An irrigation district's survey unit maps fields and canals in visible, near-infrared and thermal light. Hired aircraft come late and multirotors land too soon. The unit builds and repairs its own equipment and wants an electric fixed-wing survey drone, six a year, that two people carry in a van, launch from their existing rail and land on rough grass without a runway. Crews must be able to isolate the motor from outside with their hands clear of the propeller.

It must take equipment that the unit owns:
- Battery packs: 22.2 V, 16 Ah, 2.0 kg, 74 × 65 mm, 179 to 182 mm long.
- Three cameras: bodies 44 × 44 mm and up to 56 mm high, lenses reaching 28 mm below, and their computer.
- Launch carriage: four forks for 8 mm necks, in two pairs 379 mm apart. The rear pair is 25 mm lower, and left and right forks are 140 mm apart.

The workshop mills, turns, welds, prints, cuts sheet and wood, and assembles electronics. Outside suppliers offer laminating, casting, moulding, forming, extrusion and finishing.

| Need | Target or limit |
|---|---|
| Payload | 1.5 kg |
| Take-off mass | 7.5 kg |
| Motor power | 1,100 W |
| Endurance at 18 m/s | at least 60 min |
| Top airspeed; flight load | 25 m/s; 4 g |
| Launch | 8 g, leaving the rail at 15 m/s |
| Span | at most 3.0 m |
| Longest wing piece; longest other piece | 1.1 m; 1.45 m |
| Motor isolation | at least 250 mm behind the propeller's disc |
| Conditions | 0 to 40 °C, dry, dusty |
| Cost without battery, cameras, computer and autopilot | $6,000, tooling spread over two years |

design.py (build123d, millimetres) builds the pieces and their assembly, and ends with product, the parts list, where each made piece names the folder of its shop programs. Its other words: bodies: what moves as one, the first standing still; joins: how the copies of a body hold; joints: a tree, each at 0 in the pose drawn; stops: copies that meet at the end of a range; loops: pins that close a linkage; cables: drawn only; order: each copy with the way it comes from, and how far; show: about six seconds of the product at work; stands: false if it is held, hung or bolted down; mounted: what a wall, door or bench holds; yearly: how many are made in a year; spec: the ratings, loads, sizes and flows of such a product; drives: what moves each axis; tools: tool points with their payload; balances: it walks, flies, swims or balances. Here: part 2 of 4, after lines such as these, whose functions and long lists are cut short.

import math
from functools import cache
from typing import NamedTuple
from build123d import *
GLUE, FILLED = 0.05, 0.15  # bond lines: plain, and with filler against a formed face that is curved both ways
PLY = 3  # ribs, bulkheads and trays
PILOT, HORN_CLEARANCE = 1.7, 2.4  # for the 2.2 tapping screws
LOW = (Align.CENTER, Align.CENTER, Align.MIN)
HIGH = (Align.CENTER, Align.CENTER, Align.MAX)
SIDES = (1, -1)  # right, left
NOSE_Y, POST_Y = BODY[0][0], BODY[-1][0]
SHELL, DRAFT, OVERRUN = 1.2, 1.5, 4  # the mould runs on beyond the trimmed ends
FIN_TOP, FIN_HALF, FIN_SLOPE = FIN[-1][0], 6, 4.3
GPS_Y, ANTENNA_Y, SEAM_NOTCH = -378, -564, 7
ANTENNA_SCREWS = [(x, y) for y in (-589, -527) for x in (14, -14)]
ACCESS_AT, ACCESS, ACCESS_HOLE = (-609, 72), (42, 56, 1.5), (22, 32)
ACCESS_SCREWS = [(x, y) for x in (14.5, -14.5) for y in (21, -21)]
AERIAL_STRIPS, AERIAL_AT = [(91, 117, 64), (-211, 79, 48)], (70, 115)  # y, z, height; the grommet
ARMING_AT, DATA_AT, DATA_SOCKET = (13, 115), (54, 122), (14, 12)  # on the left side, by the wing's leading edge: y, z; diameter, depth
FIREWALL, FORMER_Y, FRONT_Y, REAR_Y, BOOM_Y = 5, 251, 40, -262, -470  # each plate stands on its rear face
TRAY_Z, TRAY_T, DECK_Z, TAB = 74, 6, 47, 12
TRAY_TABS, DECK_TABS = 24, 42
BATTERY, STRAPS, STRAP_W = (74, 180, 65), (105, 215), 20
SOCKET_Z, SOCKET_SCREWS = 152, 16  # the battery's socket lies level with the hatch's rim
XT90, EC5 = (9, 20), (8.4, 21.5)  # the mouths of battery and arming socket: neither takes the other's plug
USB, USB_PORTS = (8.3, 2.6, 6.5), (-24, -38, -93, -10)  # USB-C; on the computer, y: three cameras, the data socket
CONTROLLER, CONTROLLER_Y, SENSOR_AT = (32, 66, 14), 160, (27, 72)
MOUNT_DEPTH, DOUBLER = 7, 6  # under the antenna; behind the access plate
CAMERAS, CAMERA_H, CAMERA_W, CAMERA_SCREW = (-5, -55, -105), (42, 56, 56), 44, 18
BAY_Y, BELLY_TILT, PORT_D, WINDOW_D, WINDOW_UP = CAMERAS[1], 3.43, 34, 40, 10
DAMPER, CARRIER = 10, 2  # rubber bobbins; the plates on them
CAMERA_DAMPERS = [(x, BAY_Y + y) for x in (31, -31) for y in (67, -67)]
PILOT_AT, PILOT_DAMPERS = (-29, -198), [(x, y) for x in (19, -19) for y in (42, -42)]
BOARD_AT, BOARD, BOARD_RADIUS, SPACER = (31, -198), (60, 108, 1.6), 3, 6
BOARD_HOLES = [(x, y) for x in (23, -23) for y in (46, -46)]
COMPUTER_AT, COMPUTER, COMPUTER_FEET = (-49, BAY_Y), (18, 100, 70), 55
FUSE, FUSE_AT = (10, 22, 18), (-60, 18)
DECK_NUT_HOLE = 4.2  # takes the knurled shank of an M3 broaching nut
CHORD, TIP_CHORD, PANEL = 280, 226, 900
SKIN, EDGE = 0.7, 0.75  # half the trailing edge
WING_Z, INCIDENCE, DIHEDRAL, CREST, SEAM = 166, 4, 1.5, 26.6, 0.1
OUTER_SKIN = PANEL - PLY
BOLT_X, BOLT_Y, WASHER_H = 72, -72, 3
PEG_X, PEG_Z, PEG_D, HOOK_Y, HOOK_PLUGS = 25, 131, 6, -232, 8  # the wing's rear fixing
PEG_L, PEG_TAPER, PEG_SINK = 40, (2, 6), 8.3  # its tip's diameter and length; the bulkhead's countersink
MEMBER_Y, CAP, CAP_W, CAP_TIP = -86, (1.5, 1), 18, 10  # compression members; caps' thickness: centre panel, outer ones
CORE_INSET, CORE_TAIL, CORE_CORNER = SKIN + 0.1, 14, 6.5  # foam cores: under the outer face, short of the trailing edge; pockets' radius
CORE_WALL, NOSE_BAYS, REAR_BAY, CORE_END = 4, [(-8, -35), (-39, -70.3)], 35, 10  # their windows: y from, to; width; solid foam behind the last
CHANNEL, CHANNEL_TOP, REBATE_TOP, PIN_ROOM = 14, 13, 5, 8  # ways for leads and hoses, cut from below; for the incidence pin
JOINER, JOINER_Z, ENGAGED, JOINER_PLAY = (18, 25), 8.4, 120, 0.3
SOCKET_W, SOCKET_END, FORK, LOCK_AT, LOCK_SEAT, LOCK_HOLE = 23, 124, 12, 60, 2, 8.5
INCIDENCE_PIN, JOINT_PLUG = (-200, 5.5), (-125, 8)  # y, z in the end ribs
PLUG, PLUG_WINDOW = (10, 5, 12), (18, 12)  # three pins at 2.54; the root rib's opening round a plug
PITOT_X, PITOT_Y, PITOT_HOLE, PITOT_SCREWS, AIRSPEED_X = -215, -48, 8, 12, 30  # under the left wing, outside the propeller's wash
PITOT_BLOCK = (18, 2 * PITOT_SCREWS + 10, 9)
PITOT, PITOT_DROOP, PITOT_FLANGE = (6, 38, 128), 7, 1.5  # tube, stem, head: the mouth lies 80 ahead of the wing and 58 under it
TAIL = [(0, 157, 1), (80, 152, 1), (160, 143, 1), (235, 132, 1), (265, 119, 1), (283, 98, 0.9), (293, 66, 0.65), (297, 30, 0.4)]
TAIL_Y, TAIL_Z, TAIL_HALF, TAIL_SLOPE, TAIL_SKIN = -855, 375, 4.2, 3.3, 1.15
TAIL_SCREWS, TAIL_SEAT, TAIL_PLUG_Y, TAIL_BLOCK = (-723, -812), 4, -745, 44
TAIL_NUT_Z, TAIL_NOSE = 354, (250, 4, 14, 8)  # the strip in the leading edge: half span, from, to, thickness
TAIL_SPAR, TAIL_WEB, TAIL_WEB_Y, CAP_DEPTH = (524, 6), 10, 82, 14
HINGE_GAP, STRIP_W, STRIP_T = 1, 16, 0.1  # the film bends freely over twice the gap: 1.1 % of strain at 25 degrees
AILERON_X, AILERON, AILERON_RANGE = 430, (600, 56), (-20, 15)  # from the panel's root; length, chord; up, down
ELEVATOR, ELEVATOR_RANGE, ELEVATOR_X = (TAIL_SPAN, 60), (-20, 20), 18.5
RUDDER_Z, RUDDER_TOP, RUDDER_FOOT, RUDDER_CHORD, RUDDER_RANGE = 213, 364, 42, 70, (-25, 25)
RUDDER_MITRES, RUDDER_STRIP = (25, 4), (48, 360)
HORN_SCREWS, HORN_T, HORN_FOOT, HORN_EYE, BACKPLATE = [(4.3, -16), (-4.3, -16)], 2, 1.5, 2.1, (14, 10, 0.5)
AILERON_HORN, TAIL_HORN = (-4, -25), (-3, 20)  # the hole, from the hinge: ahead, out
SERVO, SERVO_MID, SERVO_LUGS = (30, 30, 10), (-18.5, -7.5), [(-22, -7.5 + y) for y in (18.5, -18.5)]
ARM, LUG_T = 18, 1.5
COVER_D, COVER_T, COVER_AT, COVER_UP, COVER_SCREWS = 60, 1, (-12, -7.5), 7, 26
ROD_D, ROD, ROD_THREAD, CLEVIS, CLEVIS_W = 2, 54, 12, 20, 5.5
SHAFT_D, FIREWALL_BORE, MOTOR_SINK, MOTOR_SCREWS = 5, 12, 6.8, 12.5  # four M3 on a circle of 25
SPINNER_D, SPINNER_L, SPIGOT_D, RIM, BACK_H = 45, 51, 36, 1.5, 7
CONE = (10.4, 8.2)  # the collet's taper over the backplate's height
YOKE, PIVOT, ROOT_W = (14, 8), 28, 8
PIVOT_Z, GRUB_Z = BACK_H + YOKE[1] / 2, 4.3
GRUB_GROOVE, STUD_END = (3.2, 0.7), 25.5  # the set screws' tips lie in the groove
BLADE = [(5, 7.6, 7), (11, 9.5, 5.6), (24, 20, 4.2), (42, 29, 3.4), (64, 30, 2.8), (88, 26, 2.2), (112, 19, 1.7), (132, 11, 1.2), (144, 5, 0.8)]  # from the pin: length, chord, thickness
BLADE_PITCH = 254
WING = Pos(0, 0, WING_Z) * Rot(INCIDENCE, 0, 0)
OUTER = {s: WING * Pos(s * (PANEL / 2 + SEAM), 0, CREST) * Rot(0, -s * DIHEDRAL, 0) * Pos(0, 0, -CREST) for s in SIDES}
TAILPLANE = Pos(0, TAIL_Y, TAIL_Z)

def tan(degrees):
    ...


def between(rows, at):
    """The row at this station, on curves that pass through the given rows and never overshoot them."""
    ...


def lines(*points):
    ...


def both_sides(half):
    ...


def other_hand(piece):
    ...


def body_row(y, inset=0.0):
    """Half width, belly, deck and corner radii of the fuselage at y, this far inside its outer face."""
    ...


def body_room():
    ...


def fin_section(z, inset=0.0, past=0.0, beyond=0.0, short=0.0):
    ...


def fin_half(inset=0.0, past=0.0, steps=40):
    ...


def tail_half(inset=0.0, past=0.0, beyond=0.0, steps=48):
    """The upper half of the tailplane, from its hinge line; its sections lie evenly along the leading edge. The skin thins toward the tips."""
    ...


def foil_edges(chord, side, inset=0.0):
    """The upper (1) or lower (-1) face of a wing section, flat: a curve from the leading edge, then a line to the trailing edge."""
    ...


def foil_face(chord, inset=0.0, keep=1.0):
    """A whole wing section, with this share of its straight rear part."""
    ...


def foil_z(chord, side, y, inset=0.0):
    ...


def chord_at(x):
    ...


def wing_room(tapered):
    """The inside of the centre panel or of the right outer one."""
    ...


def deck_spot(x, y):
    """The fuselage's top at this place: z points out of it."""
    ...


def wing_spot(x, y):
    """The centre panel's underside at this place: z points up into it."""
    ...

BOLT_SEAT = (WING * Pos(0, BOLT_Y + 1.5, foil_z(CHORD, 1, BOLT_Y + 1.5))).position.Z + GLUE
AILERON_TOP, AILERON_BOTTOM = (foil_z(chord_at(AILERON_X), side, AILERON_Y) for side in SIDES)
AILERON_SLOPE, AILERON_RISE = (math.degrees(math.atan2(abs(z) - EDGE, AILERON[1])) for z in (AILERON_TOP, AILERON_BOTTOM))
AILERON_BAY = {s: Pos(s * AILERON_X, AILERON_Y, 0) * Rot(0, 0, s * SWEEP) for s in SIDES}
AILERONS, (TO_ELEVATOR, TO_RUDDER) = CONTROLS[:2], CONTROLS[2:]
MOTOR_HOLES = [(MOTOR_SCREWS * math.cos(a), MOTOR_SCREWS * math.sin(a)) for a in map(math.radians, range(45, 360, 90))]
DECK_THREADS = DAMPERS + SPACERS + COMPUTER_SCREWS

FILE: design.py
def make_equipment_deck():
    """Bonded to both sides and both bulkheads"""
    with BuildPart() as p:
        with BuildSketch():
            edge = [(body_row(y, SHELL + GLUE)[0], y) for y in (REAR_Y + PLY, -215, -180, -150, 0, 20, FRONT_Y)]
            Polygon(*edge, *[(-x, y) for x, y in edge[::-1]], align=None)
            with Locations(*[(side * DECK_TABS, y + PLY / 2) for side in SIDES for y in (FRONT_Y, REAR_Y)]):
                Rectangle(TAB, PLY)
            for at, w, h in (((0, BAY_Y), 48, 160), (PILOT_AT, 44, 68), (BOARD_AT, 44, 76), (COMPUTER_AT, 10, 90)):
                with Locations(at):
                    RectangleRounded(w, h, 4, mode=Mode.SUBTRACT)
            with Locations(*DECK_THREADS):
                Circle(DECK_NUT_HOLE / 2, mode=Mode.SUBTRACT)
        extrude(amount=PLY)
    return p.part


CAMERA_SCREWS = [(way * CAMERA_SCREW, y + way * CAMERA_SCREW) for y in CAMERAS for way in SIDES]


def make_camera_frame():
    with BuildPart() as p:
        with BuildSketch():
            with Locations((0, BAY_Y)):
                RectangleRounded(74, 150, 6)
            with Locations(*[(0, y) for y in CAMERAS]):
                Circle(18.5, mode=Mode.SUBTRACT)
            with Locations(*CAMERA_DAMPERS, *CAMERA_SCREWS):
                Circle(1.7, mode=Mode.SUBTRACT)
        extrude(amount=CARRIER)
    return p.part


def make_autopilot_tray():
    with BuildPart() as p:
        with BuildSketch():
            RectangleRounded(50, 96, 6)
            RectangleRounded(22, 50, 6, mode=Mode.SUBTRACT)
            with Locations(*PILOT_DAMPERS):
                Circle(1.7, mode=Mode.SUBTRACT)
        extrude(amount=CARRIER)
    return p.part


def make_power_board():
    """Regulators for servos, avionics and payload, and the servo headers"""
    with BuildPart() as p:
        with BuildSketch():
            RectangleRounded(*BOARD[:2], BOARD_RADIUS)
            with Locations(*BOARD_HOLES):
                Circle(1.6, mode=Mode.SUBTRACT)
        extrude(amount=BOARD[2])
    return p.part


def make_antenna_mount():
    """Under the deck; takes the SMA socket and the four screws round it"""
    seat = deck_spot(0, ANTENNA_Y).position
    with BuildPart() as p:
        with BuildSketch(Plane.XY.offset(seat.Z - MOUNT_DEPTH)):
            with Locations((0, sum(y for _, y in ANTENNA_SCREWS) / 4)):
                RectangleRounded(35, 72, 4)
        extrude(amount=12)
        add(both_sides(body_room()), mode=Mode.INTERSECT)
        with Locations(seat):
            Cylinder(3.3, 30, mode=Mode.SUBTRACT)
        with Locations(*[deck_spot(x, y) for x, y in ANTENNA_SCREWS]):
            Cylinder(PILOT / 2, 30, mode=Mode.SUBTRACT)
    return p.part


def make_access_plate():
    with BuildPart() as p:
        with BuildSketch():
            RectangleRounded(*ACCESS[:2], 4)
            with Locations(*ACCESS_SCREWS):
                Circle(1.25, mode=Mode.SUBTRACT)
        extrude(amount=ACCESS[2])
    return p.part


def make_access_doubler():
    with BuildPart() as p:
        with BuildSketch():
            RectangleRounded(ACCESS[0], ACCESS[1] - 3, 4)
            RectangleRounded(*ACCESS_HOLE, 4, mode=Mode.SUBTRACT)
            with Locations(*ACCESS_SCREWS):
                Circle(PILOT / 2, mode=Mode.SUBTRACT)
        extrude(amount=DOUBLER)
    return p.part


def aerial_strip(height):
    """Holds the aerial on the side."""
    with BuildPart() as p:
        Box(18, height, 0.9, align=LOW)
        with BuildSketch(Plane.YZ):
            Polygon((-5, 0), (5, 0), (2, 3.6), (-2, 3.6), align=None)
        extrude(amount=9, both=True)
        with Locations((0, 0, 0)):
            Box(20, 2.2, 2.4, align=LOW, mode=Mode.SUBTRACT)
    return p.part


def make_front_aerial_strip():
    return aerial_strip(AERIAL_STRIPS[0][2])


def make_rear_aerial_strip():
    return aerial_strip(AERIAL_STRIPS[1][2])


# ======================================================================================== wing
def skin(side, tapered):
    """The upper (1) or lower (-1) face of a panel."""
    sections = []
    for x, chord in [(0, CHORD), (OUTER_SKIN, TIP_CHORD)] if tapered else [(-PANEL / 2, CHORD), (PANEL / 2, CHORD)]:
        outer, inner = (foil_edges(chord, side, inset) for inset in (0.0, SKIN))
        sections.append(Plane.YZ.offset(x) * Wire([*outer, *lines(outer[1] @ 1, inner[1] @ 1), *inner, *lines(inner[0] @ 0, outer[0] @ 0)]))
    return Solid.make_loft(sections, ruled=True)


def bolt_axis(side):
    """An upright wing bolt, as the wing has it."""
    return WING.inverse() * Pos(side * BOLT_X, BOLT_Y, BOLT_SEAT)


PITOT_AT, AIRSPEED_AT = wing_spot(PITOT_X, PITOT_Y), wing_spot(AIRSPEED_X, PITOT_Y)
PITOT_FIXINGS = [PITOT_AT * Pos(0, s * PITOT_SCREWS, -PITOT_FLANGE) * Rot(180, 0, 0) for s in SIDES]
SADDLE_PLUGS = [Pos(s * HOOK_PLUGS, HOOK_Y, PEG_Z + 2) * Rot(180, 0, 0) for s in SIDES]


def skin_holes(side, tapered):
    """Place and diameter of the holes that are drilled in a skin"""
    under = lambda x, y: Pos(x, y, foil_z(chord_at(x) if tapered else CHORD, -1, y))
    if tapered:
        return [(under(LOCK_AT, MEMBER_Y), LOCK_HOLE)] if side < 0 else []
    bolts = [(bolt_axis(s) * Pos(0, 0, 0 if side > 0 else -36), 5.5) for s in SIDES]
    if side > 0:
        return bolts
    return [*bolts, (PITOT_AT, PITOT_HOLE), (AIRSPEED_AT, PITOT_HOLE), *((PITOT_AT * Pos(0, s * PITOT_SCREWS), 2.5) for s in SIDES),
            *((under(s * (PANEL / 2 - LOCK_AT), MEMBER_Y), LOCK_HOLE) for s in SIDES),
            *((WING.inverse() * Pos(s * HOOK_PLUGS, HOOK_Y, 147), 10) for s in SIDES)]


def aileron_cutout():
    with BuildSketch() as s:
        with Locations(AILERON_BAY[1] * Pos(0, HINGE_GAP)):
            RectangleRounded(AILERON[0] + 2, 80, 2.05, align=(Align.CENTER, Align.MAX))
    return s.sketch


def wing_skin(side, tapered):
    with BuildPart() as p:
        add(skin(side, tapered))
        if tapered:
            extrude(aileron_cutout(), 40, both=True, mode=Mode.SUBTRACT)
        if tapered and side < 0:
            with Locations(OUTER[1].inverse() * AILERONS[0].cover):
                Cylinder(COVER_D / 2 + 0.5, 12, mode=Mode.SUBTRACT)
        for at, d in skin_holes(side, tapered):
            with Locations(at):
                Cylinder(d / 2, 16, mode=Mode.SUBTRACT)
    return p.part


def make_centre_upper_skin():
    return wing_skin(1, False)


def make_centre_lower_skin():
    return wing_skin(-1, False)


def make_right_upper_skin():
    return wing_skin(1, True)


def make_right_lower_skin():
    return wing_skin(-1, True)


def make_left_upper_skin():
    return other_hand(wing_skin(1, True))


def make_left_lower_skin():
    return other_hand(wing_skin(-1, True))


# The members carry the wing's whole bending. At 4 g that is 85 N m in the middle and 35 N m at a joint: 2.6 and 1.1 kN, or 97 and 60 MPa, in each cap.
def member_ends(tapered):
    return (PLY, OUTER_SKIN) if tapered else (PLY - PANEL / 2, PANEL / 2 - PLY)


def member_face(x, side, tapered):
    """Height of a cap's outer face: under the skin, on a straight line from end to end."""
    ends = member_ends(tapered)
    a, b = (side * min(side * foil_z(chord_at(end) if tapered else CHORD, side, MEMBER_Y + d * wide / 2, SKIN + GLUE) for d in SIDES)
            for end, wide in zip(ends, (CAP_W, CAP_TIP if tapered else CAP_W)))
    return a + (b - a) * (x - ends[0]) / (ends[1] - ends[0])


def between_caps(start, end, tapered, gap=0.0):
    return [(x, member_face(x, side, tapered) - side * (CAP[tapered] + gap)) for x, side in ((start, -1), (end, -1), (end, 1), (start, 1))]


def cap_seats():
    """What the centre caps take from a wing section."""
    with BuildSketch() as s:
        for side in SIDES:
            with Locations((MEMBER_Y, member_face(0, side, False) + side * (5 - CAP[0] - GLUE))):
                Rectangle(CAP_W + 0.6, 10)
    return s.sketch


def member_web(start, end, tapered):
    with BuildPart() as p:
        with BuildSketch():
            Polygon(*between_caps(start, end, tapered), align=None)
        extrude(amount=PLY)
    return p.part


def make_centre_web():
    return member_web(SOCKET_END - PANEL / 2, PANEL / 2 - SOCKET_END, False)


def make_outer_web():
    return member_web(SOCKET_END, OUTER_SKIN, True)


def make_centre_cap():
    """Upper and lower alike; it runs over both sockets."""
    with BuildPart() as p:
        with BuildSketch():
            Rectangle(PANEL - 2 * PLY - 0.4, CAP_W)
            with GridLocations(PANEL - 2 * LOCK_AT, 0, 2, 1):
                Circle(LOCK_HOLE / 2, mode=Mode.SUBTRACT)
        extrude(amount=CAP[0])
    return p.part


def make_outer_cap():
    """Upper and lower alike; it runs over the socket."""
    edge = [(PLY + 0.2, CAP_W / 2), (SOCKET_END + FORK, CAP_W / 2), (AILERON_X - COVER_D, CAP_TIP / 2), (OUTER_SKIN - 0.2, CAP_TIP / 2)]
    with BuildPart() as p:
        with BuildSketch():
            Polygon(*[(x, -y) for x, y in edge], *edge[::-1], align=None)
            with Locations((LOCK_AT, 0)):
                Circle(LOCK_HOLE / 2, mode=Mode.SUBTRACT)
        extrude(amount=CAP[1])
    return p.part


def along_member(hand):
    """On the compression member, with x running to the right (1) or to the left (-1)."""
    return Pos(0, MEMBER_Y) * Rot(0, 0, 90 - 90 * hand)


def cap_place(side, hand, tapered):
    slope = math.degrees(math.atan(member_face(1, side, tapered) - member_face(0, side, tapered)))
    return along_member(hand) * Pos(0, 0, member_face(0, side, tapered)) * Rot(0, -slope, 0) * Pos(0, 0, -CAP[tapered] * (side > 0))


LOCK_Z = JOINER_Z - JOINER[1] / 2 - JOINER_PLAY / 2 - LOCK_SEAT


def joiner_socket(tapered):
    """From the panel's end inward: bonded between the caps, and forked round the web."""
    with BuildPart() as p:
        with BuildSketch(Plane.XZ):
            Polygon(*between_caps(PLY, SOCKET_END + FORK, tapered, GLUE), align=None)
        extrude(amount=SOCKET_W / 2, both=True)
        with Locations((0, 0, JOINER_Z)):
            Box(ENGAGED + 1, JOINER[0] + JOINER_PLAY, JOINER[1] + JOINER_PLAY, align=(Align.MIN, Align.CENTER, Align.CENTER), mode=Mode.SUBTRACT)
        chamfer(p.faces().sort_by(Axis.X)[0].inner_wires()[0].edges(), 0.8)
        with Locations((SOCKET_END, 0, 0)):
            Box(2 * FORK, PLY + 0.3, 80, align=(Align.MIN, Align.CENTER, Align.CENTER), mode=Mode.SUBTRACT)
        with Locations((LOCK_AT, 0, LOCK_Z)):
            Cylinder(2.25, 10, mode=Mode.SUBTRACT)
            Cylinder(LOCK_HOLE / 2, 10, align=HIGH, mode=Mode.SUBTRACT)
    return p.part


def make_centre_socket():
    return joiner_socket(False)


def make_outer_socket():
    return joiner_socket(True)


def make_centre_rib():
    """In the middle, between the rear cores: takes the hook's load to the member"""
    with BuildPart() as p:
        with BuildSketch():
            add(foil_face(CHORD, SKIN + FILLED, 0.9))
            with Locations((MEMBER_Y - PLY / 2 - GLUE, 0)):
                Rectangle(100, 80, align=(Align.MIN, Align.CENTER), mode=Mode.SUBTRACT)
            add(cap_seats(), mode=Mode.SUBTRACT)
            for at, size in (((-131, 8.5), (54, 18)), ((-190, 5.5), (34, 8))):
                with Locations(at):
                    SlotOverall(*size, mode=Mode.SUBTRACT)
        extrude(amount=PLY)
    return p.part


class Core(NamedTuple):
    """A foam core: x of its ends, its outline from above, the pockets in its underside, each with the height of its roof, and its windows: x and y from, to."""
    tapered: bool
    ends: tuple
    plan: Sketch
    pockets: list
    windows: list


def spans(start, end, count):
    """This many windows in a row, with a wall between them and at each end."""
    pitch = (end - start - CORE_WALL) / count
    return [(start + k * pitch + CORE_WALL, start + (k + 1) * pitch) for k in range(count)]


def rear_windows(row, limit):
    """From the member back, as many as the core's edge, a function of x, leaves room for."""
    fronts = [MEMBER_Y - SOCKET_W / 2 - 0.2 - CORE_WALL - k * (REAR_BAY + CORE_WALL) for k in range(4)]
    return [(x0, x1, y, back) for x0, x1 in row for y in fronts if y - (back := max(y - REAR_BAY, limit(x1))) > 2 * CORE_CORNER]


def windows(core):
    with BuildSketch() as s:
        for x0, x1, front, back in core.windows:
            with Locations((x0, back)):
                RectangleRounded(x1 - x0, front - back, CORE_CORNER, align=Align.MIN)
    return s.sketch


def pocket(x0, x1, y, wide, roof):
    with BuildSketch() as s:
        with Locations(((x0 + x1) / 2, y)):
            RectangleRounded(x1 - x0, wide, CORE_CORNER)
    return s.sketch, roof


def core_plan(ends, nose, tapered):
    """Ahead of the member and its sockets, or behind them."""
    edge = MEMBER_Y + (SOCKET_W / 2 + 0.2) * (1 if nose else -1)
    far = [(x, 0 if nose else CORE_TAIL - (chord_at(x) if tapered else CHORD)) for x in ends]
    corners = [*far, *[(x, edge) for x in ends[::-1]]]
    with BuildSketch() as s:
        Polygon(*(corners[::-1] if nose else corners), align=None)
    return s.sketch


def centre_nose():
    ends = (PLY + 0.2 - PANEL / 2, PANEL / 2 - PLY - 0.2)
    with BuildSketch() as s:
        add(core_plan(ends, True, False))
        with Locations(*[(side * BOLT_X, BOLT_Y + 9.5) for side in SIDES]):  # round the bolt posts
            RectangleRounded(16, 40, CORE_CORNER, align=(Align.CENTER, Align.MAX), mode=Mode.SUBTRACT)
    pockets = [pocket(PITOT_X - 12, PITOT_X + 12, PITOT_Y, 42, CHANNEL_TOP), pocket(PITOT_X, AIRSPEED_X + CHANNEL / 2, PITOT_Y, CHANNEL, CHANNEL_TOP)]
    row = [*spans(ends[0], -BOLT_X - 8, 2), *spans(8 - BOLT_X, BOLT_X - 8, 1), *spans(BOLT_X + 8, ends[1], 2)]
    return Core(False, ends, s.sketch, pockets, [(*x, *y) for x in row for y in NOSE_BAYS])


def centre_rear():
    """From the centre rib outward; its two ends are alike, so that it serves on either side."""
    half = (PANEL / 2 - PLY - PIN_ROOM - PLY / 2) / 2
    rebates = [pocket(x - CHANNEL, x + CHANNEL, (HOOK_Y + JOINT_PLUG[0]) / 2 - 3, JOINT_PLUG[0] - HOOK_Y + CHANNEL, REBATE_TOP) for x in (-half, half)]
    return Core(False, (-half, half), core_plan((-half, half), False, False), [pocket(-half - CHANNEL, half + CHANNEL, JOINT_PLUG[0], CHANNEL, CHANNEL_TOP), *rebates],
                rear_windows(spans(-half, half, 2), lambda x: CORE_TAIL + CORE_END - CHORD))


def outer_nose():
    ends = (PLY + 0.2, OUTER_SKIN - 0.2)
    return Core(True, ends, core_plan(ends, True, True), [], [(*x, *y) for x in spans(*ends, 4) for y in NOSE_BAYS])


def outer_rear():
    ends, (x, y, z) = (PLY + 2.5, OUTER_SKIN - 0.2), (OUTER[1].inverse() * AILERONS[0].cover).position
    with BuildSketch() as s:
        add(core_plan(ends, False, True))
        with Locations(AILERON_BAY[1] * Pos(0, REAR_WEB[1][0] + 0.2)):
            RectangleRounded(REAR_WEB_L + 2 * CORE_CORNER, 100, CORE_CORNER, align=(Align.CENTER, Align.MAX), mode=Mode.SUBTRACT)
    with BuildSketch() as cup:
        with Locations((x, y)):
            Circle(room := COVER_D / 2 + 4.5)
    inner, outer = (AILERON_X + side * (REAR_WEB_L / 2 + CORE_CORNER + CORE_WALL) for side in (-1, 1))
    beside, ahead = [*spans(ends[0], inner, 1), *spans(outer, ends[1], 1)], [*spans(inner - CORE_WALL, x - room, 2), *spans(x + room, outer + CORE_WALL, 2)]
    return Core(True, ends, s.sketch, [pocket(-CHANNEL, x, JOINT_PLUG[0], CHANNEL, CHANNEL_TOP), (cup.sketch, round(z + COVER_UP - FRAME_FLOOR + 2.5))],
                [*rear_windows(beside, lambda x: CORE_TAIL + CORE_END - chord_at(x)), *rear_windows(ahead, lambda x: AILERON[1] + REAR_WEB[1][0] + CORE_WALL - chord_at(x))])


def core_sections(core):
    """Place and chord of the two sections between which a core's faces run straight."""
    return [(x, chord_at(x) if core.tapered else CHORD) for x in (core.ends[0] - 12, core.ends[1] + 12)]


def wing_core(core):
    """A lattice of rigid foam, bonded to both skins: it keeps the section and backs the leading edge's seam. Between its walls the skin
    buckles at 0.21 % of strain"""
    with BuildPart() as p:
        add(Solid.make_loft([Plane.YZ.offset(x) * foil_face(chord, CORE_INSET, 0.9).outer_wire() for x, chord in core_sections(core)], ruled=True))
        extrude(core.plan, 40, both=True, mode=Mode.INTERSECT)
        extrude(windows(core), 40, both=True, mode=Mode.SUBTRACT)
        for outline, roof in core.pockets:
            extrude(Pos(0, 0, roof) * outline, 40, dir=(0, 0, -1), mode=Mode.SUBTRACT)
    return p.part


def make_centre_nose_core():
    return wing_core(centre_nose())


def make_centre_rear_core():
    return wing_core(centre_rear())


def make_right_nose_core():
    return wing_core(outer_nose())


def make_right_rear_core():
    return wing_core(outer_rear())


def make_left_nose_core():
    return other_hand(wing_core(outer_nose()))


def make_left_rear_core():
    return other_hand(wing_core(outer_rear()))


JOINER_KINK = SEAM + (CREST - JOINER_Z) * tan(DIHEDRAL)  # what the joint gapes on the joiner's axis
JOINER_HOLES, JOINER_HOLE_D, LOCK_THREAD = (30, 45, 75, 90, 105), 12, 14


def joiner_arm(side):
    """One half of the joiner lying flat: x runs to the right along it, with its zero at the panel's end."""
    return Rot(0, 0, side * DIHEDRAL / 2) * Pos(side * JOINER_KINK / 2, 0)


def make_joiner():
    """With the dihedral built in."""
    half = JOINER[1] / 2
    with BuildPart() as p:
        with BuildSketch():
            with Locations(joiner_arm(1)):
                Polygon((-2, -half), (ENGAGED - 3, -half), (ENGAGED, 1.5 - half), (ENGAGED, half - 1.5), (ENGAGED - 3, half), (-2, half), align=None)
                with Locations(*[(x, 0) for x in JOINER_HOLES]):
                    Circle(JOINER_HOLE_D / 2, mode=Mode.SUBTRACT)
            split(bisect_by=Plane.YZ)
            mirror(about=Plane.YZ)
        extrude(amount=JOINER[0])
        with Locations(*joiner_threads()):
            Cylinder(2, 2 * LOCK_THREAD, mode=Mode.SUBTRACT)
    return p.part


def joiner_threads():
    return [joiner_arm(s) * Pos(s * LOCK_AT, -JOINER[1] / 2, JOINER[0] / 2) * Rot(90, 0, 0) for s in SIDES]


def joint_rib(opening):
    """Closes a panel at its joint"""
    with BuildPart() as p:
        with BuildSketch():
            add(foil_face(CHORD - 0.2, SKIN + GLUE, 0.9))
            with Locations((MEMBER_Y, JOINER_Z)):
                Rectangle(JOINER[0] + 0.6, JOINER[1] + 0.6, mode=Mode.SUBTRACT)
            with Locations(INCIDENCE_PIN):
                Circle(3.15, mode=Mode.SUBTRACT)
            with Locations(JOINT_PLUG):
                Rectangle(*opening, mode=Mode.SUBTRACT)
            with Locations((-45, 6), (-160, 7.5)):
                SlotOverall(34, 12, mode=Mode.SUBTRACT)
        extrude(amount=PLY)
    return p.part


def make_end_rib():
    """Holds the aileron's socket."""
    return joint_rib((PLUG[0] + 0.1, PLUG[1] + 0.1))


def make_root_rib():
    """The aileron's lead comes out loose and is plugged by hand; the rib then slides over the plug and doesn't touch it."""
    return joint_rib(PLUG_WINDOW)


def make_tip_rib():
    with BuildPart() as p:
        with BuildSketch():
            add(foil_face(TIP_CHORD))
        extrude(amount=PLY)
    return p.part


INCIDENCE_PROFILE = [(0, -2), (5, -2), (5, 0), (3, 0), (3, 11), (2, 13), (0, 13)]


def make_incidence_pin():
    with BuildPart() as p:
        with BuildSketch(Plane.XZ):
            Polygon(*INCIDENCE_PROFILE, align=None)
        revolve(axis=Axis.Z)
    return p.part


def make_bolt_post():
    """Keeps a wing bolt from crushing the wing, and takes the lift from the member's web"""
    with BuildPart() as p:
        with Locations(Pos(-BOLT_X, 0, 0) * bolt_axis(1)) as axis:
            Cylinder(7, 90)
        with Locations((0, MEMBER_Y + PLY / 2 + GLUE, 0)):
            for wide, deep in ((30, 2.5), (8, 10)):
                Box(wide, deep, 80, align=(Align.CENTER, Align.MIN, Align.CENTER))
        with Locations(*axis):
            Cylinder(2.75, 90, mode=Mode.SUBTRACT)
        add(wing_room(False), mode=Mode.INTERSECT)
        extrude(Plane.YZ * cap_seats(), 20, both=True, mode=Mode.SUBTRACT)
    return p.part


def make_pitot_block():
    """Inside the lower skin: takes the probe's two screws"""
    with BuildPart() as p:
        Box(*PITOT_BLOCK, align=LOW)
        add(PITOT_AT.inverse() * wing_room(False), mode=Mode.INTERSECT)
        Cylinder(PITOT_HOLE / 2, 30, mode=Mode.SUBTRACT)
        with GridLocations(0, 2 * PITOT_SCREWS, 1, 2):
            Cylinder(PILOT / 2, 30, mode=Mode.SUBTRACT)
    return p.part


BOLT_WASHER = [(2.65, 0), (9, 0), (9, 1), (5.5, WASHER_H), (2.65, WASHER_H)]


def make_bolt_washer():
    with BuildPart() as p:
        with BuildSketch(Plane.XZ):
            Polygon(*BOLT_WASHER, align=None)
        revolve(axis=Axis.Z)
    return p.part


PEG_FOOT = HOOK_Y + 2
PEG = [(0, 0), (PEG_D / 2, 0), (PEG_D / 2, PEG_L - PEG_TAPER[1]), (PEG_TAPER[0] / 2, PEG_L), (0, PEG_L)]


def make_wing_peg():
    """Its tip finds the bulkhead's countersink from 3 aside"""
    with BuildPart() as p:
        with BuildSketch(Plane.XZ):
            Polygon(*PEG, align=None)
        revolve(axis=Axis.Z)
    return p.part


def make_wing_hook():
    """Under the wing: holds the two pegs and the aileron sockets"""
    with BuildPart() as p:
        with Locations((0, HOOK_Y, PEG_Z - 6)):
            Box(2 * PEG_X + 14, 24, 24, align=LOW)
        with Locations((0, HOOK_Y, PEG_Z + 2)):
            Box(2 * PEG_X - 14, 30, 10, align=HIGH, mode=Mode.SUBTRACT)
        extrude(WING * Plane.YZ.location * foil_face(CHORD, -GLUE), 50, both=True, mode=Mode.SUBTRACT)
        with Locations(*[Pos(s * PEG_X, PEG_FOOT, PEG_Z) * Rot(90, 0, 0) for s in SIDES]):
            Cylinder(PEG_D / 2 + GLUE, 30, align=LOW, mode=Mode.SUBTRACT)
        with Locations(*SADDLE_PLUGS):
            Box(PLUG[0] + 0.2, PLUG[1] + 0.2, 60, mode=Mode.SUBTRACT)
    return p.part.solids().sort_by(SortBy.VOLUME)[-1]


def bay_heights(y):
    """The skins' inner faces at this distance ahead of the aileron's hinge."""
    inset = SKIN + GLUE + 0.03
    return AILERON_BOTTOM - y * tan(AILERON_RISE) + inset, AILERON_TOP + y * tan(AILERON_SLOPE) - inset


def bay_section(*stations):
    return [(y, bay_heights(y)[k]) for k, way in ((0, 1), (1, -1)) for y in stations[::way]]


REAR_WEB, REAR_WEB_L = bay_section(HINGE_GAP, HINGE_GAP + 4), AILERON[0] + 2 + 2 * PLY


def make_rear_web():
    """Closes the wing ahead of the aileron"""
    with BuildPart() as p:
        with BuildSketch(Plane.YZ):
            Polygon(*REAR_WEB, align=None)
        extrude(amount=REAR_WEB_L / 2, both=True)
    return p.part


def make_bay_rib():
    """Closes the wing beside the aileron"""
    with BuildPart() as p:
        with BuildSketch():
            Polygon(*bay_section(8 - AILERON[1], HINGE_GAP), align=None)
        extrude(amount=PLY)
    return p.part


# ======================================================================================== tail
TAIL_HOLES = [*((y - TAIL_Y, 8.5) for y in TAIL_SCREWS), (TAIL_PLUG_Y - TAIL_Y, 16)]


def make_tail_skin():
    """Upper and lower alike."""
    with BuildPart() as p:
        add(tail_half())
        add(tail_half(TAIL_SKIN, 1, 1), mode=Mode.SUBTRACT)
        for y, d in TAIL_HOLES:
            with Locations((0, y)):
                Cylinder(d / 2, 30, mode=Mode.SUBTRACT)
    return p.part


def make_tail_block():
    """Between the tailplane's skins: seats for its screws, and a way for the elevator's loose plug"""
    with BuildPart() as p:
        with Locations((0, TAIL_SCREWS[1] - TAIL_Y - 8, 0)):
            Box(TAIL_BLOCK, TAIL_SCREWS[0] - TAIL_SCREWS[1] + 16, 12, align=(Align.CENTER, Align.MIN, Align.MIN))
        add(Pos(0, -1) * tail_half(TAIL_SKIN + FILLED, 1, 1), mode=Mode.INTERSECT)  # more filler toward the nose
        mirror(about=Plane.XY)
        with Locations(*[(0, y - TAIL_Y, TAIL_SEAT) for y in TAIL_SCREWS]):
            Cylinder(2.25, 30, mode=Mode.SUBTRACT)
            Cylinder(4.25, 10, align=LOW, mode=Mode.SUBTRACT)
        with Locations((0, TAIL_HOLES[-1][0])):
            Cylinder(TAIL_HOLES[-1][1] / 2, 30, mode=Mode.SUBTRACT)
        with Locations((0, (TAIL_PLUG_Y + TAIL_SCREWS[1]) / 2 - TAIL_Y - 1)):
            Box(TAIL_BLOCK - 14, 44, 30, mode=Mode.SUBTRACT)
    return p.part


def make_tail_web():
    """Foam between the skins, from the block outward"""
    high = [(x, max(v.Z for v, _ in tail_half(TAIL_SKIN, 1, 1).find_intersection_points(Axis((x, TAIL_WEB_Y, 0), (0, 0, 1))))) for x in (TAIL_BLOCK / 2, 235)]
    with BuildPart() as p:
        with BuildSketch():
            Polygon(*[(x, -round(z, 1)) for x, z in high], *[(x, round(z, 1)) for x, z in high[::-1]], align=None)
        extrude(amount=TAIL_WEB)
    return p.part


def make_tail_nose_strip():
    """Foam behind the leading edge: both skins are bonded to it beside their seam"""
    half, near, far, thick = TAIL_NOSE
    with BuildPart() as p:
        with BuildSketch():
            with BuildLine():
                a, b = (Spline(*[(x := half * k / 8, between(TAIL, abs(x))[0] - back) for k in range(-8, 9)]) for back in (near, far))
                Line(a @ 0, b @ 0)
                Line(a @ 1, b @ 1)
            make_face()
        extrude(amount=thick, dir=(0, 0, 1))
    return p.part


TAIL_SPAR_SECTION = [(y, way * (TAIL_HALF + y * tan(TAIL_SLOPE) - TAIL_SKIN)) for y, way in ((0, -1), (TAIL_SPAR[1], -1), (TAIL_SPAR[1], 1), (0, 1))]


def make_tail_spar():
    """Closes the tailplane ahead of the elevator"""
    with BuildPart() as p:
        with BuildSketch(Plane.YZ):
            Polygon(*TAIL_SPAR_SECTION, align=None)
        extrude(amount=TAIL_SPAR[0] / 2, both=True)
    return p.part


CAP_FACE = TAIL_Z - 9  # the socket's mouth

def make_fin_cap():
    """Plugs the fin's top; its flange seats the tailplane over the block's whole width, and its nuts are drawn against it from below"""
    with BuildPart() as p:
        add(Solid.make_loft([fin_section(z, SHELL + 2 * GLUE, short=5) for z in (FIN_TOP - CAP_DEPTH, FIN_TOP + GLUE)]))
        extrude(Pos(0, 0, GLUE) * Face(fin_section(FIN_TOP)), 8, dir=(0, 0, 1))
        mirror(about=Plane.YZ)
        with BuildSketch(Plane.XY.offset(FIN_TOP + GLUE)):
            with Locations((0, POST_Y + 1)):
                RectangleRounded(TAIL_BLOCK, TAIL_SCREWS[0] - POST_Y + 6, 10, align=(Align.CENTER, Align.MIN))
        extrude(amount=8)
        add(TAILPLANE * Pos(0, 0, -GLUE) * Rot(0, 180, 0) * tail_half(), mode=Mode.SUBTRACT)
        with Locations(*[(0, y, TAIL_NUT_Z) for y in TAIL_SCREWS]):
            Cylinder(2.25, 60, mode=Mode.SUBTRACT)
        with BuildSketch(Plane.XY.offset(TAIL_NUT_Z)):
            with Locations(*[(0, y) for y in TAIL_SCREWS]):
                RegularPolygon(3.6, 6, major_radius=False, rotation=90)
        extrude(amount=-CAP_DEPTH, mode=Mode.SUBTRACT)
        with Locations((0, TAIL_PLUG_Y, CAP_FACE)):
            Box(PLUG[1] + 0.2, PLUG[0] + 0.2, 60, mode=Mode.SUBTRACT)
    return p.part


# ======================================================================================== control surfaces
def wedge(chord, edge, angle, bevel):
    """Section of a surface behind its hinge: the hinged face, the trailing edge, and a nose that is bevelled for its travel."""
    deep = (edge + (chord - HINGE_GAP) * tan(angle)) / (1 + tan(bevel) * tan(angle))
    return [(-HINGE_GAP, 0), (-chord, 0), (-chord, -edge), (-HINGE_GAP - deep * tan(bevel), -deep)]


AILERON_ANGLE = AILERON_SLOPE + AILERON_RISE
AILERON_SECTION = wedge(AILERON[1] + 0.7, 2 * EDGE, AILERON_ANGLE, AILERON_RANGE[1] + 15)
ELEVATOR_SECTION = wedge(ELEVATOR[1], 1.5, 2 * TAIL_SLOPE, ELEVATOR_RANGE[1] + 7)
RUDDER_SECTION = wedge(RUDDER_CHORD, 1.5, 2 * FIN_SLOPE, RUDDER_RANGE[1] + 8)
ELEVATOR_ENDS = (-ELEVATOR[0] / 2 - ELEVATOR_X, ELEVATOR[0] / 2 - ELEVATOR_X)
RUDDER_ENDS = (RUDDER_Z - RUDDER_TOP, RUDDER_Z - RUDDER_FOOT)


def surface(section, start, end, hole):
    """A bevelled strip with the holes for its horn."""
    with BuildPart() as p:
        with BuildSketch(Plane.YZ.offset(start)):
            Polygon(*section, align=None)
        extrude(amount=end - start)
        with Locations(*HORN_SCREWS):
            Cylinder(hole / 2, 40, mode=Mode.SUBTRACT)
    return p.part


def make_aileron():
    return surface(AILERON_SECTION, -AILERON[0] / 2, AILERON[0] / 2, HORN_CLEARANCE)


def make_elevator():
    return surface(ELEVATOR_SECTION, *ELEVATOR_ENDS, PILOT)


def make_rudder():
    with BuildPart() as p:
        add(surface(RUDDER_SECTION, *RUDDER_ENDS, PILOT))
        for x, mitre, way in zip(RUDDER_ENDS, RUDDER_MITRES, SIDES):
            split(bisect_by=Plane((x, 0, 0), z_dir=(way, tan(mitre), 0)))
    return p.part


def hinge_strip(length):
    with BuildPart() as p:
        with BuildSketch():
            RectangleRounded(length, STRIP_W, 2)
        extrude(amount=STRIP_T)
    return p.part


def make_aileron_hinge():
    return hinge_strip(AILERON[0] - 4)


def make_elevator_hinge():
    return hinge_strip(TAIL_SPAR[0])


def make_rudder_hinge():
    return hinge_strip(RUDDER_STRIP[1] - RUDDER_STRIP[0])


HORN_Y = HORN_SCREWS[0][1]


def horn(hole, foot):
    """Stands on z = 0 with its foot behind the hinge and leans forward to its hole."""
    with BuildPart() as p:
        with BuildSketch():
            with Locations((0, HORN_Y)):
                RectangleRounded(BACKPLATE[0], 14, 2)
        extrude(amount=foot)
        with BuildSketch(Plane.YZ):
            with Locations(hole):
                Circle(3)
            with Locations((HORN_Y, 0)):
                Rectangle(14, foot, align=(Align.CENTER, Align.MIN))
            make_hull()
            with Locations(hole):
                Circle(HORN_EYE / 2, mode=Mode.SUBTRACT)
        extrude(amount=HORN_T / 2, both=True)
    return p.part


def make_tail_horn():
    with BuildPart() as p:
        add(horn(TAIL_HORN, HORN_FOOT))
        with Locations(*HORN_SCREWS):
            Cylinder(1.25, 5, mode=Mode.SUBTRACT)
    return p.part


# The aileron's horn stands on its lower face
UNDER_AILERON = Pos(0, *AILERON_SECTION[2]) * Rot(-AILERON_ANGLE, 0, 0) * Pos(0, AILERON[1] + 1.5, 0) * Rot(0, 180, 0)
AILERON_HORN_HOLE = tuple((UNDER_AILERON.inverse() * Pos(0, *AILERON_HORN)).position)[1:]
AILERON_HORN_SCREWS = [UNDER_AILERON.inverse() * Pos(x, y, 0) for x, y in HORN_SCREWS]


def make_aileron_horn():
    with BuildPart() as p:
        add(horn(AILERON_HORN_HOLE, 6))
        with Locations(*AILERON_HORN_SCREWS):
            Cylinder(PILOT / 2, 40, mode=Mode.SUBTRACT)
    return p.part


def make_horn_backplate():
    with BuildPart() as p:
        with BuildSketch():
            with Locations((0, HORN_Y)):
                RectangleRounded(*BACKPLATE[:2], 1.5)
            with Locations(*HORN_SCREWS):
                Circle(HORN_CLEARANCE / 2, mode=Mode.SUBTRACT)
        extrude(amount=BACKPLATE[2])
    return p.part


def frame_pilots(hand):
    """The lug screws' and the cover screws' seats in a servo frame."""
    return [*((hand * x, y, -LUG_T / 2) for x, y in SERVO_LUGS), *((hand * COVER_AT[0], COVER_AT[1] + way * COVER_SCREWS, COVER_UP) for way in SIDES)]


FRAME_FLOOR = -SERVO[2] / 2 - 1.4


def servo_frame(room):
    """A cup that is bonded under the skin and fills its hole; it holds the servo and the cover"""
    mid = (-COVER_AT[0], COVER_AT[1], FRAME_FLOOR)
    with BuildPart() as p:
        with Locations(mid):
            Cone(COVER_D / 2, COVER_D / 2 + 3.5, COVER_UP - FRAME_FLOOR + 0.5, align=LOW)
        add(room, mode=Mode.INTERSECT)
        with Locations(mid):
            Cylinder(COVER_D / 2 - 0.2, COVER_UP - FRAME_FLOOR, align=LOW)
            with Locations((0, 0, COVER_UP - FRAME_FLOOR)):
                Cylinder(COVER_D / 2 + 0.3, 5, align=LOW, mode=Mode.SUBTRACT)
            with Locations((0, 0, 1.2)):
                Cylinder(COVER_D / 2 - 2, 20, align=LOW, mode=Mode.SUBTRACT)
            Cylinder(11, 5, mode=Mode.SUBTRACT)
            with Locations((COVER_D / 2, 0, 1.2)):  # the servo's lead passes with its plug
                Box(14, PLUG[0] + 3, PLUG[1] + 2, align=LOW, mode=Mode.SUBTRACT)
        for x, y, z in frame_pilots(-1):
            with Locations((x, y, FRAME_FLOOR)):
                Cylinder(3, z - FRAME_FLOOR, align=LOW)
                Cylinder(PILOT / 2, z - FRAME_FLOOR, align=LOW, mode=Mode.SUBTRACT)
    return p.part


def make_right_servo_frame():
    return servo_frame(AILERONS[0].unit.inverse() * OUTER[1] * wing_room(True))


def make_left_servo_frame():
    return other_hand(make_right_servo_frame())


def make_fin_servo_frame():
    return servo_frame(TO_RUDDER.unit.inverse() * fin_half(SHELL + FILLED, 5))


def make_servo_cover():
    with BuildPart() as p:
        with BuildSketch():
            Circle(COVER_D / 2)
            with Locations((-COVER_AT[0], -COVER_AT[1])):
                SlotOverall(24, 4, rotation=90, mode=Mode.SUBTRACT)
            with GridLocations(0, 2 * COVER_SCREWS, 1, 2):
                Circle(1.25, mode=Mode.SUBTRACT)
        extrude(amount=COVER_T)
    return p.part


def make_servo_cradle():
    """Beds the elevator's servo on the tailplane."""
    with BuildPart() as p:
        with Locations((*SERVO_MID, -SERVO[2] / 2 - GLUE)):
            Box(SERVO[0] - 2, SERVO[1] + 12, 8, align=HIGH)
        with Locations(*[(x, y, -LUG_T / 2) for x, y in SERVO_LUGS]):
            Box(8, 5, 10, align=HIGH)
        add(TO_ELEVATOR.unit.inverse() * TAILPLANE * Pos(0, 0, GLUE) * tail_half(0, 6), mode=Mode.SUBTRACT)
        with Locations(*SERVO_LUGS):
            Cylinder(PILOT / 2, 30, mode=Mode.SUBTRACT)
    return p.part


def make_pushrod():
    """M2 at both ends."""
    with BuildPart() as p:
        Cylinder(ROD_D / 2, ROD)
    return p.part


# ======================================================================================== propeller
COLLET = [(SHAFT_D / 2, -1), (CONE[0] / 2, -1), (CONE[0] / 2, 0), (CONE[1] / 2, BACK_H - 1), (4, BACK_H - 1), (4, STUD_END - 0.8), (3.2, STUD_END), (0, STUD_END), (0, 16), (SHAFT_D / 2, 14.5)]
COLLET_SLIT = (0.8, 10)


def make_collet():
    """Its nut draws the slit cone into the backplate and shut on the shaft"""
    with BuildPart() as p:
        with BuildSketch(Plane.XZ):
            Polygon(*COLLET, align=None)
        revolve(axis=Axis.Z)
        with Locations((0, 0, COLLET[0][1])):
            Box(20, *COLLET_SLIT, align=LOW, mode=Mode.SUBTRACT)
    return p.part


BACKPLATE_PROFILE = [(CONE[0] / 2, 0), (SPINNER_D / 2, 0), (SPINNER_D / 2, RIM), (SPIGOT_D / 2, RIM), (SPIGOT_D / 2, BACK_H - 0.5),
                     (SPIGOT_D / 2 - 0.5, BACK_H), (CONE[1] / 2, BACK_H), (CONE[1] / 2, BACK_H - 1)]


def make_spinner_backplate():
    with BuildPart() as p:
        with BuildSketch(Plane.XZ):
            Polygon(*BACKPLATE_PROFILE, align=None)
            with Locations((SPIGOT_D / 2, GRUB_Z)):
                Rectangle(2 * GRUB_GROOVE[1], GRUB_GROOVE[0], mode=Mode.SUBTRACT)
        revolve(axis=Axis.Z)
    return p.part


YOKE_FLOOR = PIVOT - YOKE[1] / 2 - 0.05  # the open blades stop on it
YOKE_BORE, YOKE_FORK, BLADE_PIN = 8.1, ROOT_W + 0.2, 3.1


def make_yoke():
    with BuildPart() as p:
        with BuildSketch(Plane.XZ):
            SlotCenterToCenter(2 * PIVOT, YOKE[1])
            with GridLocations(2 * PIVOT, 0, 2, 1):
                Circle(BLADE_PIN / 2, mode=Mode.SUBTRACT)
        extrude(amount=YOKE[0] / 2, both=True)
        with GridLocations(2 * (YOKE_FLOOR + 10), 0, 2, 1):
            Box(20, YOKE_FORK, 20, mode=Mode.SUBTRACT)
        Cylinder(YOKE_BORE / 2, 20, mode=Mode.SUBTRACT)
    return p.part


SPINNER_ARC, SPINNER_TIP = 260, 0.8
SPINNER_SLOT = (YOKE[0] + 0.4, BACK_H + YOKE[1] + 0.3)
SPINNER_ROOM = [(SPIGOT_D / 2 + 0.55, RIM), (SPIGOT_D / 2 + 0.05, RIM + 0.5), (SPIGOT_D / 2 + 0.05, BACK_H + 0.5), (9, STUD_END + 0.5), (9, STUD_END + 1.5), (0, STUD_END + 1.5)]


def make_spinner():
    with BuildPart() as p:
        with BuildSketch(Plane.XZ):
            with BuildLine():
                Polyline((SPINNER_D / 2, RIM), *SPINNER_ROOM, (0, SPINNER_L), (SPINNER_TIP, SPINNER_L))
                RadiusArc((SPINNER_D / 2, RIM), (SPINNER_TIP, SPINNER_L), -SPINNER_ARC)
            make_face()
        revolve(axis=Axis.Z)
        Box(60, *SPINNER_SLOT, align=LOW, mode=Mode.SUBTRACT)
        with Locations(Pos(0, 0, GRUB_Z) * Rot(90, 0, 0)):  # two set screws
            Cylinder(1.5, 60, mode=Mode.SUBTRACT)
    return p.part


def blade_section(x, chord, thick):
    """An oval across the blade, set at the angle that its pitch asks for there."""
    angle = min(math.degrees(math.atan2(BLADE_PITCH, math.tau * (PIVOT + x))), 38) * min((x - BLADE[0][0]) / 20, 1)
    at = Plane.YZ.offset(x).location * Pos(-0.12 * (chord - BLADE[0][1]), 0) * Rot(0, 0, angle)
    return at * Wire([Edge.make_ellipse(chord / 2, thick / 2, start_angle=a, end_angle=a + 180) for a in (0, 180)])


def make_blade():
    """x runs out from the pin, y along it, z forward. The root's square corner is its stop."""
    r, (root, *_), (tip, *_) = YOKE[1] / 2, BLADE[0], BLADE[-1]
    with BuildPart() as p:
        add(Solid.make_loft([blade_section(x := root + (tip - root) * k / 20, *between(BLADE, x)) for k in range(21)]))
        with BuildSketch(Plane.XZ):
            Polygon((-r, r), (-r, 0), (0, -r), (6, -r), (6, r), align=None)
            Circle(r)
            Circle(BLADE_PIN / 2, mode=Mode.SUBTRACT)
        extrude(amount=ROOT_W / 2, both=True)
    return p.part


# ======================================================================================== bought units
BEARINGS = (-5, -47)  # 695: 5 x 13 x 4


def make_motor_stator():
    """Mounting face at z = 0, bearing tube and twelve wound teeth."""
    with BuildPart() as p:
        Cylinder(18, 10, align=HIGH)
        Cylinder(8.5, 47, align=HIGH)
        with BuildSketch(Plane.XY.offset(-15)):
            Circle(17)
            Circle(15.5, mode=Mode.SUBTRACT)
            with PolarLocations(16, 12, 15):
                Rectangle(4, 1.2, mode=Mode.SUBTRACT)
            with PolarLocations(12, 12):
                Rectangle(8, 3.6)
        extrude(amount=-30)
        Cylinder(3.5, 100, mode=Mode.SUBTRACT)
        with Locations((0, 0, BEARINGS[0]), (0, 0, BEARINGS[1] - 1)):
            Cylinder(6.5, 5, align=LOW, mode=Mode.SUBTRACT)
        with Locations(*MOTOR_HOLES):
            Cylinder(1.5, 7, align=HIGH, mode=Mode.SUBTRACT)
    return p.part


def make_motor_rotor():
    """Bell with fourteen magnets, vented end cap and shaft."""
    with BuildPart() as p:
        with BuildSketch(Plane.XZ):
            Polygon((0, -56), (15, -56), (21, -50), (21, -13), (19.5, -13), (19.5, -49), (14.5, -53), (3.6, -53), (3.6, BEARINGS[1]),
                    (SHAFT_D / 2, BEARINGS[1]), (SHAFT_D / 2, 19.5), (SHAFT_D / 2 - 0.5, 20), (0, 20), align=None)
        revolve(axis=Axis.Z)
        with PolarLocations(18.6, 14):
            with Locations((0, 0, -30)):
                Box(2.2, 6, 30)
        with PolarLocations(10, 5):
            with Locations((0, 0, -55)):
                Cylinder(3.5, 6, mode=Mode.SUBTRACT)
    return p.part


def ring(outer, inner, height):
    with BuildPart() as p:
        with BuildSketch():
            Circle(outer / 2)
            Circle(inner / 2, mode=Mode.SUBTRACT)
        extrude(amount=height)
    return p.part


def make_motor_bearing():
    return ring(13, SHAFT_D, 4)


def spline_section(play):
    """The servo's output: 25 teeth, 5 across."""
    with BuildSketch(Plane.YZ) as s:
        Polygon(*[((r := 2.5 - 0.25 * (k % 2) + play) * math.sin(a := -k * math.pi / 25), r * math.cos(a)) for k in range(50)], align=None)
    return s.sketch


def make_servo_case():
    """x runs along the shaft, from the middle of the arm."""
    with BuildPart() as p:
        with Locations(SERVO_MID):
            Box(*SERVO)
        fillet(p.edges().filter_by(Axis.X), 1)
        with BuildSketch():
            with Locations((SERVO_LUGS[0][0], SERVO_MID[1])):
                SlotCenterToCenter(SERVO_LUGS[0][1] - SERVO_LUGS[1][1], 6, rotation=90)
            with Locations(*SERVO_LUGS):
                Circle(1.2, mode=Mode.SUBTRACT)
        extrude(amount=LUG_T / 2, both=True)
        with Locations(Rot(0, 90, 0)):
            Cylinder(3.05, 12, align=HIGH, mode=Mode.SUBTRACT)
    return p.part


def make_servo_output():
    with BuildPart() as p:
        with Locations(Pos(-3, 0, 0) * Rot(0, 90, 0)):
            Cylinder(3, 8.95, align=HIGH)
        extrude(spline_section(0), 3, dir=(-1, 0, 0))
        with Locations(Rot(0, 90, 0)):
            Cylinder(1, 7, align=HIGH, mode=Mode.SUBTRACT)
    return p.part


def make_servo_arm():
    with BuildPart() as p:
        with BuildSketch(Plane.YZ):
            Polygon((3.3, 0), (2.3, ARM), (-2.3, ARM), (-3.3, 0), align=None)
            with Locations((0, ARM)):
                Circle(2.3)
            with Locations((0, ARM), (0, ARM - 4)):
                Circle(HORN_EYE / 2, mode=Mode.SUBTRACT)
        extrude(amount=HORN_T / 2, both=True)
        with Locations(Pos(HORN_T / 2, 0, 0) * Rot(0, 90, 0)):
            Cylinder(4, 3.8, align=HIGH)
            Cylinder(1.1, 10, mode=Mode.SUBTRACT)
        extrude(spline_section(0.02), 3, dir=(-1, 0, 0), mode=Mode.SUBTRACT)
    return p.part


def make_clevis():
    """x runs along the rod from the pin; the far cheek is tapped for it."""
    with BuildPart() as p:
        with BuildSketch(Plane.XZ):
            SlotCenterPoint((4, 0), (8, 0), 4.4)
        extrude(amount=CLEVIS_W / 2, both=True)
        with Locations(Pos(9, 0, 0) * Rot(0, 90, 0)):
            Cylinder(2, CLEVIS - 9, align=LOW)
            with Locations((0, 0, 1.5)):
                Cylinder(ROD_D / 2, CLEVIS, align=LOW, mode=Mode.SUBTRACT)
        Box(15, HORN_T + 0.2, 10, mode=Mode.SUBTRACT)
        with Locations(Rot(90, 0, 0)):
            Cylinder(0.8, 10, align=LOW, mode=Mode.SUBTRACT)
            Cylinder(1.05, 10, align=HIGH, mode=Mode.SUBTRACT)
    return p.part


CLEVIS_SHOULDER = (CLEVIS_W + HORN_T + 0.2) / 2


def make_clevis_screw():
    """Its shoulder is the pin, and tightens on the far cheek."""
    with BuildPart() as p:
        add(screw(1.6, CLEVIS_W, 3.8, 1.6, 1.5, False))
        Cylinder(1, CLEVIS_SHOULDER, align=HIGH)
    return p.part


def case(size, radius):
    """The plain case of an electronic unit."""
    with BuildPart() as p:
        Box(*size, align=LOW)
        fillet(p.edges().filter_by(Axis.Y), radius)
    return p.part


def make_battery():
    with BuildPart() as p:
        add(case(BATTERY, 3))
        with Locations((-20, 15, BATTERY[2])):  # where its leads leave
            Box(16, 14, 8, align=LOW)
    return p.part


def make_strap():
    with BuildPart() as p:
        with BuildSketch(Plane.XZ):
            RectangleRounded(BATTERY[0] + 2, BATTERY[2] + TRAY_T + 2, 1.2)
            Rectangle(BATTERY[0], BATTERY[2] + TRAY_T, mode=Mode.SUBTRACT)
        extrude(amount=STRAP_W / 2, both=True)
    return p.part


def make_controller():
    with BuildPart() as p:
        add(case(CONTROLLER, 2))
        with Locations((0, 0, CONTROLLER[2])):
            with GridLocations(4, 0, 7, 1):
                Box(1.5, 44, 3, align=LOW)
    return p.part


def make_current_sensor():
    return case((20, 28, 12), 2)


def make_fuse():
    """Its holder, with the cap on top between the two leads."""
    with BuildPart() as p:
        add(case(FUSE, 1.5))
        Box(5, 12, FUSE[2] + 6, align=LOW)
    return p.part


def panel_socket(mouth, radius):
    """z = 0 is the panel's rear face."""
    with BuildPart() as p:
        with BuildSketch():
            SlotCenterToCenter(2 * SOCKET_SCREWS, 11, rotation=90)
            with GridLocations(0, 2 * SOCKET_SCREWS, 1, 2):
                Circle(1.5, mode=Mode.SUBTRACT)
        extrude(amount=-4)
        with BuildSketch(Plane.XY.offset(-8)):
            RectangleRounded(mouth[0] + 2, mouth[1] + 2, radius + 1)
        extrude(amount=20)
        with BuildSketch():
            RectangleRounded(*mouth, radius)
        extrude(amount=12, mode=Mode.SUBTRACT)
    return p.part


def power_plug(mouth, radius):
    with BuildPart() as p:
        with BuildSketch():
            RectangleRounded(mouth[0] + 0.04, mouth[1] + 0.04, radius)
        extrude(amount=12)
        chamfer(p.edges().group_by(Axis.Z)[0], 0.5)
        with BuildSketch(Plane.XY.offset(12)):
            RectangleRounded(mouth[0] + 2, mouth[1] + 2, radius + 1)
        extrude(amount=14)
    return p.part


def make_power_socket():
    return panel_socket(XT90, 1)


def make_arming_socket():
    return panel_socket(EC5, 3)


def make_battery_plug():
    with BuildPart() as p:
        add(power_plug(XT90, 1))
        with Locations(*[(0, 0, z) for z in (16, 20, 24)]):  # ribs to pull it by
            Box(XT90[0] - 2, XT90[1] + 4, 1.5)
    return p.part


def make_arming_plug():
    """A bridged plug with a loop that takes a finger."""
    with BuildPart() as p:
        add(power_plug(EC5, 3))
        with Locations(Pos(0, 0, 35) * Rot(0, 90, 0)):
            Torus(12, 2)
    return p.part


def make_usb_plug():
    """Angled; its lead leaves along x."""
    with BuildPart() as p:
        with Locations((7, 0, 0)):
            Box(22, 12, 9, align=LOW)
        fillet(p.edges().filter_by(Axis.Z), 3)
        Box(USB[1] + 0.04, USB[0] + 0.04, USB[2] - 0.5, align=HIGH)
    return p.part


def make_data_socket():
    """USB-C: z = 0 is the panel's outer face."""
    with BuildPart() as p:
        Cylinder(DATA_SOCKET[0] / 2, DATA_SOCKET[1], align=HIGH)
        Cylinder(DATA_SOCKET[0] / 2 + 3, 1.5, align=LOW)
        with Locations((0, 0, 1.5)):
            Box(*USB, align=HIGH, mode=Mode.SUBTRACT)
    return p.part


def make_lead_socket():
    with BuildPart() as p:
        Box(*PLUG, align=HIGH)
        Box(PLUG[0] - 1.6, PLUG[1] - 1.4, 7, align=HIGH, mode=Mode.SUBTRACT)
    return p.part


def make_lead_plug():
    with BuildPart() as p:
        Box(*PLUG, align=LOW)
        Box(PLUG[0] - 1.56, PLUG[1] - 1.36, 6, align=HIGH)
        chamfer(p.edges().group_by(Axis.Z)[0], 0.6)
    return p.part


def camera(height, lens):
    """Looks down; z = 0 is its front face."""
    with BuildPart() as p:
        Box(CAMERA_W, CAMERA_W, height, align=LOW)
        chamfer(p.edges().filter_by(Axis.Z), 1.5)
        Cylinder(14, 8, align=HIGH)
        with Locations((0, 0, -8)):
            Cylinder(lens / 2, 20, align=HIGH)
            with Locations((0, 0, -20)):
                Cylinder(lens / 2 - 3, 3, mode=Mode.SUBTRACT)
        with Locations(*[(way * CAMERA_SCREW, way * CAMERA_SCREW) for way in SIDES]):
            Cylinder(1.5, 6, align=LOW, mode=Mode.SUBTRACT)
        with Locations((0, 0, height)):
            Box(USB[1], USB[0], USB[2], align=HIGH, mode=Mode.SUBTRACT)
    return p.part


def make_camera():
    return camera(CAMERA_H[1], 35)


def make_thermal_camera():
    return camera(CAMERA_H[0], 30)


def make_window():
    with BuildPart() as p:
        Cylinder(WINDOW_D / 2, 2, align=LOW)
    return p.part


def make_computer():
    with BuildPart() as p:
        add(case(COMPUTER, 2))
        Box(COMPUTER[0] - 4, 2 * COMPUTER_FEET + 10, 2, align=LOW)
        with GridLocations(0, 2 * COMPUTER_FEET, 1, 2):
            Cylinder(1.7, 6, mode=Mode.SUBTRACT)
        with Locations(*[(-COMPUTER[0] / 2, 0, z) for z in range(11, 60, 8)]):  # cooling grooves
            Box(6, COMPUTER[1] - 16, 4, mode=Mode.SUBTRACT)
        with Locations(*[(0, y - COMPUTER_AT[1], COMPUTER[2]) for y in USB_PORTS]):
            Box(USB[1], USB[0], USB[2], align=HIGH, mode=Mode.SUBTRACT)
    return p.part


def make_autopilot():
    return case((44, 72, 15), 3)


def make_data_radio():
    return case((13, 57, 32), 1.5)


def make_receiver():
    return case((13, 40, 24), 1.5)


NIPPLES, NIPPLE_H = [(0, s * 1.7) for s in SIDES], 10  # total and static pressure


def make_airspeed_sensor():
    """Hangs under the centre wing, with its two nipples inside."""
    with BuildPart() as p:
        Box(22, 16, 8, align=HIGH)
        with Locations(*NIPPLES):
            Cylinder(1, NIPPLE_H, align=LOW)
    return p.part


def make_pitot():
    """Prandtl probe: total pressure at the mouth, static pressure by four holes 25 behind it. z = 0 is its flange's face."""
    d, stem, head = PITOT
    nose = Pos(0, 0, -stem) * Rot(-90 - PITOT_DROOP, 0, 0)
    with BuildPart() as p:
        with BuildSketch():
            SlotCenterToCenter(2 * PITOT_SCREWS, 10, rotation=90)
            with GridLocations(0, 2 * PITOT_SCREWS, 1, 2):
                Circle(HORN_CLEARANCE / 2, mode=Mode.SUBTRACT)
        extrude(amount=-PITOT_FLANGE)
        Cylinder(d / 2, stem, align=HIGH)
        with Locations(*NIPPLES):
            Cylinder(1, NIPPLE_H, align=LOW)
        with Locations(nose):
            Box(d + 2, d + 2, d + 6)
            Cylinder(d / 2, head - d, align=LOW)
            with Locations((0, 0, head - d)):
                Cone(d / 2, 1.5, d, align=LOW)
                Cylinder(1, 2 * d, mode=Mode.SUBTRACT)
        with Locations(*[nose * Pos(0, 0, head - 25) * Rot(0, 0, a) * Rot(90, 0, 0) for a in (45, 135)]):
            Cylinder(0.5, 2 * d, mode=Mode.SUBTRACT)
    return p.part


def make_damper():
    """A rubber bobbin with an M3 stud below and an M3 thread on top."""
    with BuildPart() as p:
        Cylinder(5, DAMPER, align=LOW)
        Cylinder(1.5, 4, align=HIGH)
        with Locations((0, 0, DAMPER)):
            Cylinder(1.5, 5, align=HIGH, mode=Mode.SUBTRACT)
    return p.part


def make_gel_damper():
    """Four carry autopilot and tray, 50 g, at 20 Hz sideways and 40 Hz upright; the propeller turns at 85 to 125 Hz."""
    with BuildPart() as p:
        add(make_damper())
        with Locations((0, 0, DAMPER / 2)):
            Torus(7, 4, mode=Mode.SUBTRACT)
    return p.part


def make_deck_nut():
    with BuildPart() as p:
        Cylinder(2.8, 1.5, align=HIGH)
        Cylinder(DECK_NUT_HOLE / 2 + 0.05, 1.5, align=LOW)
        Cylinder(1.5, 3, mode=Mode.SUBTRACT)
    return p.part
